Hello,

We build RF matching networks and small transmitters, and we need a variable ceramic vacuum capacitor to tune them. A failed one stops a customer's machine, so reliability comes before price. Treat it as a premium part. We expect to take 3,000 a year.

It must tune from 4 pF or less to 25 pF or more, no coarser than 2.5 pF per turn. It works up to 30 MHz at 4 kV peak and 16 A RMS, and we test each one at 6.5 kV peak. Please keep at least 30 mm of surface path over the insulator. The setting must hold with the drive switched off, without backlash, in any mounting position.

We turn it by knob or by a small motor through a quarter-inch (6.35 mm) clamp coupling, which needs 15 mm of free shaft. The motor stalls at 0.13 N m and will sometimes run into the end of travel. A misaligned coupling can put 40 N across the shaft's end. We expect 5,000 full sweeps.

Some cabinets hold the capacitor by its two end terminals in spring clips formed for 31.3 mm. Others hang it from a panel up to 5 mm thick with a plain 14.4 mm hole, and a strap goes to the far end with an 8-32 screw. The whole thing, shaft included, may be 120 mm long, and nothing may reach further than 30 mm from its axis.

The cabinets are dry, with still air, from -40 to 100 °C. The vacuum must last without a pump.

Regards

**Design reasoning**

**What the network asks**

At 30 MHz, 30 pF and 4 kV peak, the current is 2π × 30 MHz × 30 pF × 2,830 V = 16 A. So the customer's current and voltage belong together, and both occur at the high end of the range. I aim at 3 to 30 pF, which leaves room for stray capacitance I can't calculate exactly. I rate the part for 7.5 kV in test, 4.5 kV in service and 18 A.

**Thirty picofarads in a short tube**

The simplest electrodes are two flat discs. At 26 mm diameter they need a gap of 0.16 mm for 30 pF, and 7.5 kV across that is 48 kV/mm. I want to stay near 15. One cup sliding inside another, 20 mm in 21.2 mm, gives only 0.95 pF per mm. It would need some 24 mm of overlap and a longer stroke still, and the bellows for that stroke would break the 120 mm limit.

Three cups nested in three others make five gaps. The fixed cups are 22, 18 and 14 mm across and the moving ones 20, 16 and 12 mm, all with 0.4 mm walls, so every gap is 0.6 mm. The coaxial formula gives 3.8 pF per mm for the five together. An overlap of 5.9 mm gives 23 pF; rims, floors and ceramic add the rest. My estimate is 30.6 pF in full mesh and 2.9 pF after 11 mm of travel, when the rims stand 5.1 mm apart. The highest field between centred walls is at the smallest cup: 7.5 kV / (6 mm × ln(13.2/12)) = 13 kV/mm.

**Moving the cups without a sliding seal**

A shaft through a sliding seal would leak over the years, so a bellows closes the moving end, with air inside and vacuum outside. It works well between about 0.8 and 1.1 of its free length, so 11 mm of stroke needs at least 37 mm. I take 42 mm, worked from 46.1 down to 35.1 mm.

Its mean diameter is 20.8 mm, so air pushes the plunger towards full mesh with 340 mm² × 0.1 N/mm² = 34 N. Folds and plating add to or take from this, and I estimate a pull on the screw of 15 to 60 N. It doesn't reverse between the stops, which removes the backlash.

The bellows is nickel alloy 625, 0.08 mm thick, because it must keep its strength through brazing. Bare, it would be a poor conductor: the current's path over the folds is about 168 mm long and 65 mm wide, which means roughly 11 W at 16 A. With 25 µm of copper on each face, two skin depths at 30 MHz, this falls to about 1 W.

The bellows is also stiff in twist. Stall torque shears it by only about 4 MPa, so it keeps the plunger from turning and no key is needed. A rotating M4 x 0.5 screw then drives a nut in the plunger's rod. With end effects I estimate 4.1 pF per mm, so the standard 0.7 mm pitch would give about 2.9 pF per turn, which is too coarse. The 0.5 mm pitch gives about 2.1. Its lead angle is 2.5 degrees, and greased friction of 0.12 is about three times what holds the setting.

The rod is a stainless tube of 7.97 mm in a bronze guide bored 8 mm. At full mesh 26 mm of it is guided, and the play lets the cup rims wander by about 0.04 mm.

**Stops and side loads**

At full mesh the drive nut's flange lands on a step in the guide. At the other end the plate's hub meets the guide's end. I allow 0.147 N m there, which makes 0.147 N m / (1.84 mm × tan 10.4°), or about 440 N, in the screw, and I size the parts for 450 N. A thrust ball bearing F5-10M, rated 830 N static, takes it at the minimum stop, and a bronze bush takes it at the maximum stop. A plain collar in place of the bearing would more than double the turning torque.

The coupling's side load, which I take as 50 N, goes into two journals about 10 mm apart, one in the bush and one in the neck. The neck's journal sees 119 N, or 10 MPa, and the screw is spared.

**Closing the vacuum**

The insulator is glazed alumina, 33.3 mm outside, 29.3 mm inside and 35 mm long. Glass would not survive brazing. The copper end caps are 31.3 mm across for the clips. Copper shrinks more than alumina: over 775 K the difference on 31.3 mm is about 0.24 mm. Each cap therefore ends in a lip 0.5 mm thick and 2.5 mm long, which yields as the seal cools.

Both ends of the axis are taken, by the strap screw and the shaft. The exhaust tube therefore leaves the side of the shaft cap. It is soft copper, pinched shut so that it welds to itself, under a shrunk sleeve that reaches 25.3 mm from the axis.

**Making and assembling 3,000 a year**

Caps and cups are drawn from copper sheet, which asks for one thickness and generous radii. The insulator is pressed, fired and ground on its ends. Post, plate, rod, guide, nuts, neck, shaft and bush are turned. The bellows is formed from thin tube and plated. Bearing, sleeve and label are bought.

Each end is brazed by itself at 860 °C, on a jig that centres the cups to the cap's outside. Then both ends join the insulator at 795 °C. Rings of silver braze foil do this, as silver and copper melt together from 779 °C; the first filler stays solid to 824 °C.

The drive nut goes in before pumping. Without it, air would stretch the free bellows by 34 / 2.4 = 14 mm and drive the electrodes together. After the leak test, a bake at 330 °C and pinch-off, I set the nut for just over 30 pF. I lock it with the plunger drawn out, where the rod's mouth stands 0.3 mm clear of the guide. Then come the soldered neck, grease, bearing, shaft, bush, panel nut, sleeve and label.

**Verdicts**

- 4 to 25 pF: to be tested; estimated 2.9 to 30.6.
- 2.5 pF per turn: to be tested; estimated about 2.1 at the steepest.
- 4 kV, and 6.5 kV in test: to be tested. The jigs allow a gap to shrink to 0.5 mm, where 7.5 kV makes 15 kV/mm or slightly more, and thin rims see more than flat walls. The rims are drawn square; their field must be worked out before release.
- 16 A: to be tested. I estimate 3 W of loss at 18 A, carried off by clips and air.
- 30 mm of surface path: met, 35 mm.
- Holding in any position: met by calculation, with three times the friction needed. No backlash: to be tested, as the smallest pull, 15 N, is an estimate.
- Stall at the stops: steady load met at the minimum stop, 450 N on a bearing rated 830 N. The maximum stop pulls on the neck's soft solder with 450 N / (π × 12 mm × 2.7 mm) = 4.4 MPa; its creep at 100 °C must be worked out. That stop also turns the bush the way it unscrews, and no lock is in the model yet. The motor's inertia adds a blow, so running into the stops is to be tested, with the buyer's motor.
- 40 N on the shaft: journals met, 10 MPa even at 50 N, where the neck's brass yields above 120. The caps are soft after brazing, so the whole unit is to be tested, once the shaft cap's bending under 50 N × 42 mm is worked out.
- 120 mm long, 30 mm from the axis: met, 106.9 and 25.3 mm.
- 15 mm of free shaft: met, 20.9 mm.
- Strap and panel: met; on a 5 mm panel the nut still grips 4.5 mm of full thread. Clips: open until the buyer gives their width and opening. The fixed cap has 5.6 mm of straight land, and the half nearest the ceramic is thin lip, so clips must be narrow and sit towards the closed end. On the shaft cap the exhaust tube leaves from the straight land, so it must lie in the clip's opening. Wider clips need a longer fixed cap. The neck's shoulder is only 0.3 mm wider than the panel hole all round, so the hole must not be countersunk.
- -40 to 100 °C: to be tested; the sleeve is good for -55 to 125 °C, but the part's own warming is still to be added.
- 5,000 sweeps: to be tested. This is the weakest point. I estimate a peak stress in the bellows of 410 to 490 MPa against a yield of 490, and the copper skin may begin to crack at about 9,000 strokes. If a sweep means there and back, 5,000 are 10,000 strokes; I must ask the buyer. More folds would lower the stress, and must be worked out before release. The life test must watch RF resistance.
- Lasting vacuum: to be tested. No seal slides, but the sealed body can't be repaired.
- Price: not costed.

The shaft is connected to its cap, so the coupling must insulate wherever that end is live.

design.py (build123d, millimetres) builds the pieces and their assembly, and ends with product, the parts list, where each made piece names the folder of its shop programs. Its other words: bodies: what moves as one, the first standing still; joins: how the copies of a body hold; joints: a tree, each at 0 in the pose drawn; holds_by: the pair that keeps a setting, or hand, or load; flexible: thin and springy; stops: copies that meet at the end of a range; couples: gears, screws, belts and cables; springs: their two ends; order: each copy with the way it comes from, and how far; show: about six seconds of the product at work; stands: false if it is held, hung or bolted down; mounted: what a wall, door or bench holds; comes_out: pulls right out; part_of: the larger machine; yearly: how many are made in a year; spec: the ratings, loads, sizes and flows of such a product; fills: oil, gas, sand, potting or vacuum in a vessel, not drawn.

FILE: design.py
"""Variable ceramic vacuum capacitor, 3 to 30 pF, 7.5 kV peak test, 18 A RMS.

Heights named *_Z run along the axis from the outside of the fixed cap, at maximum capacitance.
"""
from math import cos, pi, radians, sin, tan

from build123d import *


BRAZE_PLAY = 0.05  # on the diameter of brazed and soldered seats
RUN_PLAY = 0.03  # on the diameter of the rod and the shaft's journals
EDGE, LEAD_IN = 0.3, 0.2
FIELD_R = 1  # on edges that face the other terminal

# Envelope
CERAMIC_D, CERAMIC_L, CERAMIC_EDGE = 33.3, 35, 0.2
CERAMIC_BORE = 29.3
CAP_D, CAP_R, FIXED_CAP_H, SHAFT_CAP_H = 31.3, 6.2, 11.8, 17.5
FIXED_CAP_T, SHAFT_CAP_T = 1, 1.5  # soft after brazing, they bear 50 N at the terminal and across the shaft
LIP_T, LIP_L, LIP_TAPER = 0.5, 2.5, 1.2  # each cap ends in a thin lip, which yields as the seal cools
LIP_BORE = CAP_D - 2 * LIP_T
RECESS_D, RECESS_H = 15.5, 1
SEAL_D, SEAL_BORE, FOIL_T = CERAMIC_D - 2 * CERAMIC_EDGE, CERAMIC_BORE + 2 * CERAMIC_EDGE, 0.1
CERAMIC_Z = FIXED_CAP_H + FOIL_T
SHAFT_CAP_Z = CERAMIC_Z + CERAMIC_L + FOIL_T
NECK_Z = SHAFT_CAP_Z + SHAFT_CAP_H

# Terminal post
BOSS_D, BOSS_H, POST_FLANGE_D = 8.8, 0.5, 12.5
POST_D, POST_L, POST_FLANGE_T = 7, 10, 0.8
TERMINAL_D, TERMINAL_PITCH = 4.17, 0.794  # 8-32 UNC for the strap's screw
TERMINAL_DEPTH, TERMINAL_DRILL, TERMINAL_DRILL_DEPTH = 6, 3.4, 8

# Electrodes: five gaps of 0.6 give 4.1 pF a mm; 30.6 pF in full mesh and 2.9 pF drawn out, the ceramic included
FIXED_DS, MOVING_DS = (22, 18, 14), (20, 16, 12)
CUP_T, CUP_R, MOVING_HOLE = 0.4, 1.6, 4
FIXED_RIM_Z, PLATE_Z, OVERLAP, STROKE = 12.8, 15, 5.9, 11
FLOOR_Z = RECESS_H + FIXED_CAP_T
# Diameter and height: the cups of a set nest floor on floor, with their rims level
FIXED_CUPS = [(d, FIXED_RIM_Z - FLOOR_Z - n * CUP_T) for n, d in enumerate(FIXED_DS)]
MOVING_CUPS = [(d, PLATE_Z - FIXED_RIM_Z + OVERLAP - n * CUP_T) for n, d in enumerate(MOVING_DS)]

# Plunger and bellows: air pushes with 34 N; the folds add 2.4 N a mm and their soft copper 9 N either way,
# so the screw always pulls, with 15 to 60 N
PLATE_D, PLATE_T, HUB_D, HUB_H, PLATE_SPIGOT_H = 26, 1.5, 11, 3, 1.6
BELLOWS_D, BELLOWS_BORE, BELLOWS_FREE, BELLOWS_PLY, BELLOWS_FOLDS = 25, 16.6, 42, 0.08, 20
BELLOWS_COPPER = 0.025  # plated on each face, the cuffs too
# The bellows ends in a cuff at a crest, brazed into a socket of the plate and one of the shaft cap, clear of the folds
SOCKET_D, SOCKET_H, SOCKET_DROP = BELLOWS_D + 2 * BELLOWS_COPPER + BRAZE_PLAY, 0.5, 0.4
ROD_D, ROD_BORE, ROD_DRILL_DEPTH, ROD_TAP_DEPTH = 8, 5, 12, 10
VENT_D, ROD_VENT_H, GUIDE_VENT_H, NECK_VENT_H = 1.5, 4.5, 30, 5
BELLOWS_Z = PLATE_Z + PLATE_T
SOCKET_Z = NECK_Z - SHAFT_CAP_T - SOCKET_DROP
BELLOWS_L = SOCKET_Z - BELLOWS_Z

# Guide
GUIDE_D, GUIDE_FLANGE_D, GUIDE_FLANGE_T = 10.4, 15.5, 1.2
GUIDE_HEAD_D, GUIDE_HEAD_H, STOP_SINK = 12, 5.5, 4
GUIDE_SPIGOT_D, GUIDE_SPIGOT_H = 12, 3
GUIDE_Z = BELLOWS_Z + HUB_H + STROKE
FLANGE_Z = NECK_Z - SHAFT_CAP_T - GUIDE_FLANGE_T
STOP_Z = FLANGE_Z - STOP_SINK
GUIDE_L = NECK_Z + GUIDE_SPIGOT_H - GUIDE_Z

# Drive nut: screwed into the rod until its flange stops the plunger just over 30 pF (0.5 mm either way), then locked
SCREW_D, PITCH = 4, 0.5  # M4 x 0.5
DRIVE_D, DRIVE_L, DRIVE_FLANGE_D, DRIVE_FLANGE_T = 6, 9, 9.6, 1.5  # M6 x 0.5
PRESET_GAP, SLOT_W, SLOT_H, RELIEF_D, RELIEF_W = 1, 1.5, 0.6, 5.3, 1.3
DRIVE_SINK = 0.5  # the countersunk mouth clears the screw's run-out at any setting
ROD_L = STOP_Z - PRESET_GAP - BELLOWS_Z

# Neck and panel nut
NECK_D, NECK_L, NECK_PLAIN_L, FOOT_D, FOOT_H = 15, 20.2, 9, 16.5, 1.1
THREAD_D, THREAD_PITCH, THREAD_CHAMFER = 14.29, 0.794, 0.5  # 9/16-32 UN
PANEL_HOLE = 14.4  # the neck's narrow shoulder takes a panel with this close hole, not countersunk
NECK_BORE, NECK_BORE_H, NECK_SOCKET_H = 10, 7, 3.5
NUT_D, NUT_H, NUT_Z, NUT_CHAMFER = 19.3, 6.5, 77, 0.4
KNURL_TEETH, KNURL_ROWS, KNURL_DEPTH, KNURL_FLOOR = 96, 6, 0.2, 0.1  # rolled diamond knurl
KNURL_PITCH, KNURL_ROOT_D = (NUT_H - 2 * NUT_CHAMFER) / KNURL_ROWS, NUT_D - 2 * KNURL_DEPTH
RUNOUT_L = 1.2  # the nut clears the thread's run-out
NECK_END_Z = NECK_Z + NECK_L

# The shaft's collar lies on a thrust ball bearing F5-10M, rated 830 N static; 0.147 N m against the stop gives 440 N
BEARING_BORE, BEARING_D, BEARING_W, BEARING_Z = 5, 10, 4, 74.5
WASHER_T, WASHER_PLAY, BEARING_SEAT_H = 1.2, 0.2, 1.5
SHAFT_D, SHAFT_END_Z = 6.35, 106.4  # slips into a 1/4 inch clamp coupling
COLLAR_D, COLLAR_H, JOURNAL_L, SCREW_L, END_PLAY = 9.4, 1.5, 6.7, 21, 0.25
SHOULDER_Z = BEARING_Z + BEARING_W

# Bush: it and the neck's bore under the bearing are the shaft's two journals, which keep side loads off the screw
BUSH_FLANGE_D, BUSH_FLANGE_T = 13.2, 0.8
BUSH_D, BUSH_PILOT_D, BUSH_PILOT_H = 11, 11.5, 1.2  # M11 x 0.5
MOUTH_DEPTH, MOUTH_TAP_DEPTH = 2.2, 6
PIN_HOLE_D, PIN_HOLE_DEPTH, PIN_CIRCLE = 1.5, 1.2, 9  # for a pin spanner
BUSH_L = NECK_END_Z - SHOULDER_Z - COLLAR_H - END_PLAY

# Exhaust tip; distances named *_AT run from the capacitor's axis
TIP_Z, TIP_DROOP, PINCH_TURN = SHAFT_CAP_Z + SHAFT_CAP_H / 2, 22, 7
TUBE_D, PINCH_AT = 4.8, 19
TUBE_WALL, TUBE_AT, PAINT_T = 0.5, 13.5, 0.03
TUBE_ROUND_L = PINCH_AT - TUBE_AT
# Rows are along, wide, thick. The bore closes at the last but one, and the rest is the cold weld.
PINCH_ROWS = [(0, TUBE_D, TUBE_D), (1.5, 6.3, 3.7), (3, 7.2, 1.1), (3.4, 7.3, 0.3)]

# Tip cover: a heat-shrink sleeve that bulges over the pinch, draws in past its corners and ends in a flat tab
BULGE_ROWS = [(0, 5.7, 5.6), (1.2, 6.9, 4.9), (2.3, 7.8, 3.3), (3.3, 8.2, 1.5), (4, 7.2, 1)]
TAB_ROWS = [BULGE_ROWS[-1], (6.1, 6, 0.9)]

LABEL_Z, LABEL_H, LABEL_T, LABEL_EDGE = 21, 19.5, 0.1, 24
LABEL_ARC = 87

UP = (Align.CENTER, Align.CENTER, Align.MIN)
DOWN = (Align.CENTER, Align.CENTER, Align.MAX)


def rims(part, d, *heights):
    """The circular edges of diameter d at the given heights."""
    return [e for e in part.edges().filter_by(GeomType.CIRCLE)
            if abs(2 * e.radius - d) < 0.001 and any(abs(e.arc_center.Z - z) < 0.001 for z in heights)]


def drawn_shell(d, height, corner, wall, recessed=False):
    """A deep-drawn cup before piercing, floor on z = 0, mouth up."""
    with BuildPart() as shell:
        Cylinder(d / 2, height, align=UP)
        fillet(rims(shell, d, 0), corner)
        if recessed:
            floor_d = RECESS_D - 2 * RECESS_H
            Cone(RECESS_D / 2, floor_d / 2, RECESS_H, align=UP, mode=Mode.SUBTRACT)
            fillet(rims(shell, RECESS_D, 0), 1.5 * wall)
            fillet(rims(shell, floor_d, RECESS_H), wall)
        offset(amount=-wall, openings=shell.faces().sort_by(Axis.Z)[-1])
    return shell.part


def make_insulator(stock=0):
    """stock: what is ground off each end after firing."""
    with BuildPart() as insulator:
        with Locations((0, 0, -stock)):
            Cylinder(CERAMIC_D / 2, CERAMIC_L + 2 * stock, align=UP)
        Hole(CERAMIC_BORE / 2)
        chamfer(insulator.edges().filter_by(GeomType.CIRCLE), CERAMIC_EDGE + stock)
    return insulator.part


def lip_relief(rim):
    """What is bored out of a cap's mouth, at the height rim, to leave its sealing lip."""
    with BuildPart() as relief:
        with Locations((0, 0, rim)):
            Cylinder(LIP_BORE / 2, LIP_L + LIP_TAPER, align=DOWN)
        chamfer(rims(relief, LIP_BORE, rim - LIP_L - LIP_TAPER), LIP_TAPER)
    return relief.part


def make_fixed_cap():
    with BuildPart() as cap:
        add(drawn_shell(CAP_D, FIXED_CAP_H, CAP_R, FIXED_CAP_T, recessed=True))
        add(lip_relief(FIXED_CAP_H), mode=Mode.SUBTRACT)
        Hole(POST_D / 2)
    return cap.part


def make_shaft_cap():
    with BuildPart() as cap:
        add(drawn_shell(CAP_D, SHAFT_CAP_H, CAP_R, SHAFT_CAP_T))
        add(lip_relief(SHAFT_CAP_H), mode=Mode.SUBTRACT)
        with Locations((0, 0, NECK_Z - SOCKET_Z)):
            Cylinder(SOCKET_D / 2, SHAFT_CAP_H, align=UP, mode=Mode.SUBTRACT)
        Hole(GUIDE_SPIGOT_D / 2)
        with BuildSketch(Plane.YZ), Locations((0, NECK_Z - TIP_Z)):
            Circle((TUBE_D + BRAZE_PLAY) / 2)
        extrude(amount=CAP_D, mode=Mode.SUBTRACT)
    return cap.part


def make_seal_ring():
    """Braze foil that covers a metallised end of the insulator, and shows as a band round the cap."""
    with BuildPart() as ring:
        Cylinder(SEAL_D / 2, FOIL_T, align=UP)
        Hole(SEAL_BORE / 2)
    return ring.part


def make_terminal_post():
    post_d = POST_D - BRAZE_PLAY
    with BuildPart() as post:
        Cylinder(post_d / 2, POST_L, align=UP)
        with Locations((0, 0, RECESS_H)):
            Cylinder(POST_FLANGE_D / 2, POST_FLANGE_T, align=DOWN)
            Cylinder(BOSS_D / 2, RECESS_H + BOSS_H, align=DOWN)
        fillet(rims(post, post_d, POST_L), FIELD_R)
        with Locations(Plane.YX.offset(BOSS_H)):
            CounterSinkHole(TERMINAL_D / 2, TERMINAL_D / 2 + EDGE, TERMINAL_DEPTH, 90)
            Hole(TERMINAL_DRILL / 2, TERMINAL_DRILL_DEPTH)
    return post.part


def make_cup(d, height, hole):
    with BuildPart() as cup:
        add(drawn_shell(d, height, CUP_R, CUP_T))
        Hole(hole / 2)
    return cup.part


def make_moving_plate():
    spigot_d = MOVING_HOLE - BRAZE_PLAY
    with BuildPart() as plate:
        Cylinder(PLATE_D / 2, PLATE_T + SOCKET_H, align=UP)
        with Locations((0, 0, PLATE_T)):
            Cylinder(SOCKET_D / 2, SOCKET_H, align=UP, mode=Mode.SUBTRACT)
            Cylinder(HUB_D / 2, HUB_H, align=UP)
        Cylinder(spigot_d / 2, PLATE_SPIGOT_H, align=DOWN)
        fillet(rims(plate, PLATE_D, 0), FIELD_R)
        chamfer(rims(plate, HUB_D, PLATE_T + HUB_H) + rims(plate, spigot_d, -PLATE_SPIGOT_H), EDGE)
        with Locations((0, 0, PLATE_T + HUB_H)):
            Hole(ROD_D / 2, HUB_H)
    return plate.part


def make_bellows():
    # Air is inside, vacuum outside. The tube is the room that the folds and cuffs take
    with BuildPart() as bellows:
        Cylinder(BELLOWS_D / 2, BELLOWS_L, align=UP)
        Hole(BELLOWS_BORE / 2)
    return bellows.part


def make_rod():
    rod_d = ROD_D - RUN_PLAY
    with BuildPart() as rod:
        Cylinder(rod_d / 2, ROD_L, align=UP)
        chamfer(rims(rod, rod_d, 0, ROD_L), EDGE)
        with Locations((0, 0, ROD_L)):
            Hole(ROD_BORE / 2)
            CounterBoreHole((DRIVE_D - PITCH) / 2, DRIVE_D / 2, ROD_TAP_DEPTH, ROD_DRILL_DEPTH)
        with Locations(Pos(Z=ROD_VENT_H) * Rot(X=-90)):
            Cylinder(VENT_D / 2, ROD_D, align=UP, mode=Mode.SUBTRACT)
    return rod.part


def make_guide():
    """Its lower end is the stop at minimum capacitance, the step in its bore the stop at maximum."""
    stop, spigot_d = STOP_Z - GUIDE_Z, GUIDE_SPIGOT_D - BRAZE_PLAY
    with BuildPart() as guide:
        Cylinder(GUIDE_D / 2, stop, align=UP)
        with Locations((0, 0, stop + STOP_SINK)):
            Cylinder(GUIDE_HEAD_D / 2, GUIDE_HEAD_H, align=DOWN)
            Cylinder(GUIDE_FLANGE_D / 2, GUIDE_FLANGE_T, align=UP)
            Cylinder(spigot_d / 2, GUIDE_L - stop - STOP_SINK, align=UP)
        with Locations((0, 0, GUIDE_L)):
            CounterBoreHole(ROD_D / 2, NECK_BORE / 2, GUIDE_L - stop)
        chamfer(rims(guide, GUIDE_D, 0) + rims(guide, ROD_D, 0) + rims(guide, spigot_d, GUIDE_L), EDGE)
        chamfer(rims(guide, NECK_BORE, GUIDE_L), EDGE)
        with Locations(Pos(Z=GUIDE_VENT_H) * Rot(X=-90)):
            Cylinder(VENT_D / 2, GUIDE_HEAD_D, align=UP, mode=Mode.SUBTRACT)
    return guide.part


def make_drive_nut():
    with BuildPart() as nut:
        Cylinder(DRIVE_FLANGE_D / 2, DRIVE_FLANGE_T, align=UP)
        Cylinder(DRIVE_D / 2, DRIVE_L, align=DOWN)
        chamfer(rims(nut, DRIVE_D, -DRIVE_L), EDGE)
        with BuildSketch():
            Circle(DRIVE_D / 2)
            Circle(RELIEF_D / 2, mode=Mode.SUBTRACT)
        extrude(amount=-RELIEF_W, mode=Mode.SUBTRACT)
        Hole(SCREW_D / 2)
        chamfer(rims(nut, SCREW_D, DRIVE_FLANGE_T), DRIVE_SINK)
        with Locations((0, 0, DRIVE_FLANGE_T)):
            Box(DRIVE_FLANGE_D + 1, SLOT_W, SLOT_H, align=DOWN, mode=Mode.SUBTRACT)
    return nut.part


def make_neck():
    seat, core = BEARING_Z - NECK_Z, BUSH_D - PITCH
    with BuildPart() as neck:
        Cylinder(FOOT_D / 2, FOOT_H, align=UP)
        Cylinder(NECK_D / 2, NECK_PLAIN_L, align=UP)
        Cylinder(THREAD_D / 2, NECK_L, align=UP)
        chamfer(rims(neck, THREAD_D, NECK_L), THREAD_CHAMFER)
        fillet(rims(neck, NECK_D, FOOT_H) + rims(neck, FOOT_D, FOOT_H), EDGE)
        with Locations(Plane.YX):
            CounterBoreHole(NECK_BORE / 2, GUIDE_SPIGOT_D / 2, NECK_SOCKET_H, NECK_BORE_H)
        with Locations((0, 0, NECK_L)):
            CounterBoreHole(BEARING_BORE / 2, core / 2, NECK_L - seat - BEARING_SEAT_H)
            CounterBoreHole(BUSH_D / 2, BUSH_PILOT_D / 2, MOUTH_DEPTH, MOUTH_TAP_DEPTH)
        with Locations((0, 0, seat + BEARING_SEAT_H)):
            Hole(BEARING_D / 2, BEARING_SEAT_H)
            Cone(BEARING_D / 2, core / 2, (core - BEARING_D) / 2, align=DOWN, mode=Mode.SUBTRACT)
        chamfer(rims(neck, BUSH_PILOT_D, NECK_L), LEAD_IN)
        with Locations(Pos(Z=NECK_VENT_H) * Rot(X=-90)):
            Cylinder(VENT_D / 2, NECK_D, align=UP, mode=Mode.SUBTRACT)
    return neck.part


def make_bush():
    """Keeps the shaft in, and takes the screw's push at the maximum-capacitance stop. Its flange stands on z = 0."""
    with BuildPart() as bush:
        Cylinder(BUSH_FLANGE_D / 2, BUSH_FLANGE_T, align=UP)
        Cylinder((BUSH_PILOT_D - RUN_PLAY) / 2, BUSH_PILOT_H, align=DOWN)
        Cylinder(BUSH_D / 2, BUSH_L, align=DOWN)
        Hole(SHAFT_D / 2)
        chamfer(rims(bush, BUSH_D, -BUSH_L) + rims(bush, SHAFT_D, -BUSH_L) + rims(bush, BUSH_FLANGE_D, BUSH_FLANGE_T), EDGE)
        with Locations((0, 0, BUSH_FLANGE_T)), PolarLocations(PIN_CIRCLE / 2, 2):
            Hole(PIN_HOLE_D / 2, PIN_HOLE_DEPTH)
    return bush.part


def knurl_diamond():
    """One tooth of the knurl, on the x axis, with its foot just under the root."""
    foot, high = KNURL_ROOT_D / 2 - 0.01, (KNURL_PITCH - KNURL_FLOOR) / 2
    wide = high * pi * NUT_D / KNURL_TEETH / KNURL_PITCH
    return ConvexPolyhedron([(NUT_D / 2, 0, 0), (foot, wide, 0), (foot, 0, high), (foot, -wide, 0), (foot, 0, -high)])


def make_panel_nut():
    """Diamond-knurled ring that clamps a panel against the neck's shoulder."""
    diamond = knurl_diamond()
    rows = [Pos(Z=NUT_CHAMFER + n * KNURL_PITCH / 2) * Rot(Z=(n + 1) * 180 / KNURL_TEETH) for n in range(1, 2 * KNURL_ROWS)]
    with BuildPart() as nut:
        Cylinder(KNURL_ROOT_D / 2, NUT_H, align=UP)
        chamfer(rims(nut, KNURL_ROOT_D, 0, NUT_H), NUT_CHAMFER - KNURL_DEPTH)
        Hole(THREAD_D / 2)
        Cylinder(PANEL_HOLE / 2, RUNOUT_L, align=UP, mode=Mode.SUBTRACT)
        with Locations(rows), PolarLocations(0, KNURL_TEETH):
            add(diamond, clean=False)
    return nut.part


def make_shaft():
    """Shaft, thrust collar, journal and lead screw in one, with the collar's shoulder at z = 0."""
    top, tip = SHAFT_END_Z - SHOULDER_Z, JOURNAL_L + SCREW_L
    shaft_d, journal_d = SHAFT_D - RUN_PLAY, BEARING_BORE - RUN_PLAY
    with BuildPart() as shaft:
        Cylinder(shaft_d / 2, top, align=UP)
        Cylinder(COLLAR_D / 2, COLLAR_H, align=UP)
        Cylinder(journal_d / 2, JOURNAL_L, align=DOWN)
        Cylinder(SCREW_D / 2, tip, align=DOWN)
        chamfer(rims(shaft, shaft_d, top) + rims(shaft, SCREW_D, -tip), EDGE)
        chamfer(rims(shaft, journal_d, -JOURNAL_L), LEAD_IN)
    return shaft.part


def pinch(rows, grow=0):
    """The tube's outside, grown by grow, from round on z = 0 to flat."""
    with BuildPart() as form:
        for along, wide, thick in rows:
            with BuildSketch(Plane.XY.offset(along)):
                Ellipse(wide / 2 + grow, thick / 2 + grow)
        loft()
    return form.part


def make_exhaust_tube():
    """As pinched shut after pumping; the pinch begins on z = 0."""
    with BuildPart() as tube:
        Cylinder(TUBE_D / 2, TUBE_ROUND_L, align=DOWN)
        Hole(TUBE_D / 2 - TUBE_WALL)
        add(pinch(PINCH_ROWS))
        add(pinch(PINCH_ROWS[:-1], -TUBE_WALL), mode=Mode.SUBTRACT)
    return tube.part


def make_tip_cover():
    """As shrunk over the pinch, with its free end squeezed shut while hot."""
    with BuildPart() as cover:
        for rows in (BULGE_ROWS, TAB_ROWS):
            for along, wide, thick in rows:
                with BuildSketch(Plane.XY.offset(along)):
                    SlotOverall(wide, thick)
            loft()
        add(pinch(PINCH_ROWS, PAINT_T), mode=Mode.SUBTRACT)
    return cover.part


def make_label():
    with BuildPart() as label:
        with BuildSketch(Plane.XZ), Locations((CERAMIC_D / 2, 0)):
            Rectangle(LABEL_T, LABEL_H, align=Align.MIN)
        revolve(axis=Axis.Z, revolution_arc=LABEL_ARC)
    return label.part


def make_bearing_washer(d, bore, height):
    # Balls and cage count with the housing washer
    with BuildPart() as washer:
        Cylinder(d / 2, height, align=UP)
        Hole(bore / 2)
        chamfer(washer.edges().filter_by(GeomType.CIRCLE), LEAD_IN)
    return washer.part


AXIS_HEIGHT = CERAMIC_D / 2
OUT, IN = [0, 1, 0], [0, -1, 0]
TIP_WAY = [-cos(radians(TIP_DROOP)), 0, -sin(radians(TIP_DROOP))]
FLIP, TO_TIP = Rot(X=180), Rot(Z=180 - TIP_DROOP)


def on_axis(z):
    return (0, z, AXIS_HEIGHT)


def at(z):
    return Location(on_axis(z), (-90, 0, 0))


def at_tip(distance):
    return at(TIP_Z) * TO_TIP * Plane.YZ.offset(distance).location * Rot(Z=PINCH_TURN)


if __name__ == "__main__":
    seal_ring = make_seal_ring()
    housing_washer = make_bearing_washer(BEARING_D, BEARING_BORE + WASHER_PLAY, BEARING_W - WASHER_T)
    shaft_washer = make_bearing_washer(BEARING_D - WASHER_PLAY, BEARING_BORE, WASHER_T)
    assembly = Compound(children=[
        at(CERAMIC_Z) * make_insulator(),  # Insulator-1
        at(0) * make_fixed_cap(),  # Fixed cap-1
        at(NECK_Z) * TO_TIP * FLIP * make_shaft_cap(),  # Shaft cap-1
        at(FIXED_CAP_H) * seal_ring,  # Seal ring-1
        at(SHAFT_CAP_Z - FOIL_T) * seal_ring,  # Seal ring-2
        at(0) * make_terminal_post(),  # Terminal post-1
        at(FLOOR_Z) * make_cup(*FIXED_CUPS[0], POST_D),  # Outer fixed cup-1
        at(FLOOR_Z + CUP_T) * make_cup(*FIXED_CUPS[1], POST_D),  # Middle fixed cup-1
        at(FLOOR_Z + 2 * CUP_T) * make_cup(*FIXED_CUPS[2], POST_D),  # Inner fixed cup-1
        at(PLATE_Z) * FLIP * make_cup(*MOVING_CUPS[0], MOVING_HOLE),  # Outer moving cup-1
        at(PLATE_Z - CUP_T) * FLIP * make_cup(*MOVING_CUPS[1], MOVING_HOLE),  # Inner moving cup-1
        at(PLATE_Z - 2 * CUP_T) * FLIP * make_cup(*MOVING_CUPS[2], MOVING_HOLE),  # Centre moving cup-1
        at(PLATE_Z) * make_moving_plate(),  # Moving plate-1
        at(BELLOWS_Z) * make_bellows(),  # Bellows-1
        at(BELLOWS_Z) * make_rod(),  # Rod-1
        at(GUIDE_Z) * make_guide(),  # Guide-1
        at(STOP_Z) * make_drive_nut(),  # Drive nut-1
        at(NECK_Z) * make_neck(),  # Neck-1
        at(NUT_Z) * make_panel_nut(),  # Panel nut-1
        at(SHOULDER_Z) * make_shaft(),  # Shaft-1
        at(BEARING_Z) * housing_washer,  # Bearing housing washer-1
        at(SHOULDER_Z - WASHER_T) * shaft_washer,  # Bearing shaft washer-1
        at(NECK_END_Z) * make_bush(),  # Bush-1
        at_tip(PINCH_AT) * make_exhaust_tube(),  # Exhaust tube-1
        at_tip(PINCH_AT) * make_tip_cover(),  # Tip cover-1
        at(LABEL_Z) * Rot(Z=-LABEL_EDGE) * make_label(),  # Label-1
    ])

COPPER = "copper OFHC"
THRUST_BEARING = {"bought": "thrust ball bearing F5-10M, 5 x 10 x 4", "material": "bearing steel 100Cr6", "finish": "steel"}
FULL_TURN = 360 * STROKE / PITCH
NUT_DOWN = 360 * (NECK_Z + NECK_PLAIN_L - NUT_Z) / THREAD_PITCH
NUT_OFF = 360 * (NECK_END_Z - NUT_Z) / THREAD_PITCH


def made(folder, material, finish, **more):
    return {"folder": folder, "material": material, "finish": finish, **more}


def thread(male, d, pitch, start, end):
    return {"male": male, "d": d, "pitch": pitch, "from": [0, 0, start], "to": [0, 0, end]}


def put(copy, way, travel):
    return {"put": [copy], "from": way, "travel": travel}


product = {
    "name": "Variable ceramic vacuum capacitor",
    "yearly": 3000,
    "pieces": {
        "Insulator": made("insulator", "ceramic Al2O3", "white glaze"),
        # Caps and post are silvered outside only, and bare copper in the vacuum
        "Fixed cap": made("fixed_cap", COPPER, "silver"),
        "Shaft cap": made("shaft_cap", COPPER, "silver"),
        "Seal ring": made("seal_ring", "fine silver", "silver"),
        "Terminal post": made("terminal_post", COPPER, "silver",
                              threads=[thread(False, TERMINAL_D, TERMINAL_PITCH, -BOSS_H, TERMINAL_DEPTH - BOSS_H)]),
        "Outer fixed cup": made("outer_fixed_cup", COPPER, "copper"),
        "Middle fixed cup": made("middle_fixed_cup", COPPER, "copper"),
        "Inner fixed cup": made("inner_fixed_cup", COPPER, "copper"),
        "Outer moving cup": made("outer_moving_cup", COPPER, "copper"),
        "Inner moving cup": made("inner_moving_cup", COPPER, "copper"),
        "Centre moving cup": made("centre_moving_cup", COPPER, "copper"),
        "Moving plate": made("moving_plate", COPPER, "copper"),
        # The folds see 410 MPa at full stroke, air pressure included; this alloy keeps its yield of 490 through the brazes.
        "Bellows": made("bellows", "nickel alloy 625", "copper"),
        "Rod": made("rod", "stainless steel 304", "stainless steel",
                    threads=[thread(False, DRIVE_D, PITCH, ROD_L, ROD_L - ROD_TAP_DEPTH)]),
        "Guide": made("guide", "phosphor bronze", "bronze"),
        "Drive nut": made("drive_nut", "phosphor bronze", "bronze",
                          threads=[thread(False, SCREW_D, PITCH, DRIVE_FLANGE_T - DRIVE_SINK, -DRIVE_L),
                                   thread(True, DRIVE_D, PITCH, -RELIEF_W, -DRIVE_L)]),
        "Neck": made("neck", "brass C360", "silver",
                     threads=[thread(True, THREAD_D, THREAD_PITCH, NECK_PLAIN_L + RUNOUT_L, NECK_L),
                              thread(False, BUSH_D, PITCH, NECK_L - MOUTH_DEPTH, NECK_L - MOUTH_TAP_DEPTH)]),
        "Bush": made("bush", "phosphor bronze", "silver", threads=[thread(True, BUSH_D, PITCH, -MOUTH_DEPTH, -BUSH_L)]),
        "Panel nut": made("panel_nut", "brass C360", "silver", threads=[thread(False, THREAD_D, THREAD_PITCH, RUNOUT_L, NUT_H)]),
        "Shaft": made("shaft", "stainless steel 17-4PH", "polished stainless steel",
                      threads=[thread(True, SCREW_D, PITCH, -JOURNAL_L - 2 * PITCH, -JOURNAL_L - SCREW_L)]),
        "Exhaust tube": made("exhaust_tube", COPPER, "black paint", set=True),
        "Tip cover": {"bought": "heat-shrink sleeve 8/4, white, 6.5 long, -55 to 125 C", "material": "cross-linked PE",
                      "finish": "#e6e4dc plastic", "flexible": True},
        "Bearing housing washer": THRUST_BEARING,
        "Bearing shaft washer": THRUST_BEARING,
        "Label": {"bought": "self-adhesive label 25 x 19.5", "material": "polyester film", "finish": "white plastic"},
    },
    "bodies": {
        "envelope": ["Insulator-1"],
        "shaft": ["Shaft-1", "Bearing shaft washer-1"],
        "plunger": ["Moving plate-1", "Outer moving cup-1", "Inner moving cup-1", "Centre moving cup-1", "Rod-1", "Drive nut-1"],
        "panel nut": ["Panel nut-1"],
    },
    "joins": [
        # First braze, each end by itself at 860 C: Ag58Cu32Pd10, which stays solid to 824 C
        ["Terminal post-1", "Fixed cap-1", "braze"],
        ["Outer fixed cup-1", "Fixed cap-1", "braze"],
        ["Middle fixed cup-1", "Outer fixed cup-1", "braze"],
        ["Inner fixed cup-1", "Middle fixed cup-1", "braze"],
        ["Outer moving cup-1", "Moving plate-1", "braze"],
        ["Inner moving cup-1", "Outer moving cup-1", "braze"],
        ["Centre moving cup-1", "Inner moving cup-1", "braze"],
        ["Rod-1", "Moving plate-1", "braze"],
        # The bellows' other cuff is brazed into the moving plate: as that is another body, it stands under springs
        ["Bellows-1", "Shaft cap-1", "braze"],
        ["Guide-1", "Shaft cap-1", "braze"],
        ["Exhaust tube-1", "Shaft cap-1", "braze"],
        # Second braze, at 795 C: the seal rings are its filler; they melt, but are drawn as foil
        ["Fixed cap-1", "Insulator-1", "braze"],
        ["Shaft cap-1", "Insulator-1", "braze"],
        ["Seal ring-1", "Fixed cap-1", "braze"],
        ["Seal ring-1", "Insulator-1", "braze"],
        ["Seal ring-2", "Shaft cap-1", "braze"],
        ["Seal ring-2", "Insulator-1", "braze"],
        ["Neck-1", "Guide-1", "solder"],  # soft solder, after sealing
        ["Neck-1", "Shaft cap-1", "solder"],
        ["Drive nut-1", "Rod-1", "glue"],  # thread locker for 230 C, put on after the bake
        ["Tip cover-1", "Exhaust tube-1", "crimp"],  # shrunk and squeezed on: its mouth closes behind the wider pinch
        ["Label-1", "Insulator-1", "glue"],
    ],
    "joints": [
        # Air pressure keeps the screw in tension; its greased friction of 0.12 is 3.2 times what holds the setting.
        {"name": "tune", "type": "hinge", "on": "envelope", "moves": "shaft", "at": on_axis(BEARING_Z), "axis": IN,
         "range": [0, FULL_TURN], "holds_by": ["Drive nut-1", "Shaft-1"]},
        {"name": "stroke", "type": "slide", "on": "envelope", "moves": "plunger", "at": on_axis(GUIDE_Z), "axis": OUT,
         "range": [0, STROKE]},
        # The panel nut runs free until there is a panel to clamp.
        {"name": "mount", "type": "screw", "on": "envelope", "moves": "panel nut", "at": on_axis(NUT_Z), "axis": OUT,
         "pitch": THREAD_PITCH, "range": [NUT_DOWN, NUT_OFF], "comes_out": True},
    ],
    "couples": [{"follows": "stroke", "drive": "tune", "ratio": PITCH / 360, "between": ["Drive nut-1", "Shaft-1"]}],
    "stops": [
        {"joint": "stroke", "at": 0, "between": ["Drive nut-1", "Guide-1"]},
        {"joint": "stroke", "at": STROKE, "between": ["Moving plate-1", "Guide-1"]},
        {"joint": "mount", "at": NUT_DOWN, "between": ["Panel nut-1", "Neck-1"]},
    ],
    # The bellows seals, carries the current and keeps the plunger from turning (4 MPa of shear at full torque).
    "springs": [{"copy": "Bellows-1", "from": ["plunger", on_axis(BELLOWS_Z)], "to": ["envelope", on_axis(SOCKET_Z)]}],
    "fills": [{"in": "Insulator-1", "of": "vacuum", "litres": 0.02},
              {"in": "Rod-1", "of": "MoS2 grease", "litres": 0.0001}],  # the screw dips into it on each stroke
    "order": [
        # Each end is brazed on a grooved jig, which carries its loose pieces and centres the cups to the cap's outside.
        {"group": "fixed end", "steps": [
            {"put": ["Fixed cap-1"]},
            put("Terminal post-1", IN, 15),
            put("Outer fixed cup-1", OUT, 15),
            put("Middle fixed cup-1", OUT, 15),
            put("Inner fixed cup-1", OUT, 15)]},
        {"group": "moving electrode", "steps": [
            {"put": ["Moving plate-1"]},
            put("Outer moving cup-1", IN, 15),
            put("Inner moving cup-1", IN, 15),
            put("Centre moving cup-1", IN, 15)]},
        {"group": "moving end", "steps": [
            {"put": ["@moving electrode"]},
            put("Rod-1", OUT, 10),
            put("Bellows-1", OUT, 50),
            put("Guide-1", OUT, 35),
            put("Shaft cap-1", OUT, 25),
            put("Exhaust tube-1", TIP_WAY, 10)]},
        # A stepped vee jig holds both caps by those outsides, and the insulator between them: the gaps stay 0.5 or more.
        {"put": ["@fixed end"]},
        put("Seal ring-1", OUT, 10),
        put("Insulator-1", OUT, 10),
        put("Seal ring-2", OUT, 10),
        put("@moving end", OUT, 50),
        # Drive nut, shaft, bush and panel nut are screwed along their moves
        # The nut goes in dry before any pumping: its flange holds the electrodes apart through leak test, bake and pinch-off.
        put("Drive nut-1", OUT, 25),
        # It is then set, and locked with the plunger drawn out, when the rod's mouth stands clear of the guide.
        put("Neck-1", OUT, 10),
        # The rod is oiled, and screw, bearing and journals are greased with molybdenum disulphide.
        {"put": ["Bearing housing washer-1", "Bearing shaft washer-1"], "from": OUT, "travel": 15},
        put("Shaft-1", OUT, 40),
        put("Bush-1", OUT, 30),
        put("Panel nut-1", OUT, 32),
        put("Tip cover-1", TIP_WAY, 10),  # it passes the pinch with its 8 mm bore, before it is shrunk
        put("Label-1", [1, 0, 0], 15),
    ],
    "show": [{"move": {"mount": NUT_DOWN}, "seconds": 1}, {"move": {"tune": FULL_TURN}, "seconds": 2.5},
             {"move": {"tune": 0}, "seconds": 2.5}, {"move": {"mount": 0}, "seconds": 1}],
    "stands": False, "mounted": ["Fixed cap-1", "Shaft cap-1"], "part_of": "RF matching network",  # in two spring clips
    "spec": {
        "size": [None, SHAFT_END_Z + BOSS_H, CERAMIC_D], "grams": 142,
        "picofarads": [3, 30], "test_kv": 7.5, "working_kv": 4.5, "amps": 18,
        "mbar": 1e-6, "bake_c": 330, "range_c": [-55, 125],
        "vacuum": ["Insulator-1", "Fixed cap-1", "Shaft cap-1", "Terminal post-1", "Bellows-1", "Moving plate-1",
                   "Exhaust tube-1", "Outer fixed cup-1", "Middle fixed cup-1", "Inner fixed cup-1",
                   "Outer moving cup-1", "Inner moving cup-1", "Centre moving cup-1"],
        "mates": [["Neck-1", "9/16-32"], ["Neck-1", f"panel hole {PANEL_HOLE}"], ["Terminal post-1", "8-32"],
                  ["Shaft-1", "shaft 6.35"], ["Fixed cap-1", f"spring clip {CAP_D}"], ["Shaft cap-1", f"spring clip {CAP_D}"]],
        "work": [{"drive": "tune", "by": "finger", "out": "stroke", "travel": STROKE, "newtons": 89}],
        # The air inside the bellows breathes through the vents of guide and neck.
        "flows": [{"of": "air", "in": [(GUIDE_D + BELLOWS_BORE) / 4, GUIDE_Z + HUB_H, AXIS_HEIGHT],
                   "out": [0, NECK_Z + NECK_VENT_H, AXIS_HEIGHT - NECK_D / 2 + 1], "open": {"tune": FULL_TURN * 0.8}}],
        "loads": [{"joint": "tune", "newton_metres": 0.147},
                  {"on": "Shaft-1", "newtons": 50, "way": [0, 0, -1], "at": on_axis(SHAFT_END_Z)}],
    },
}
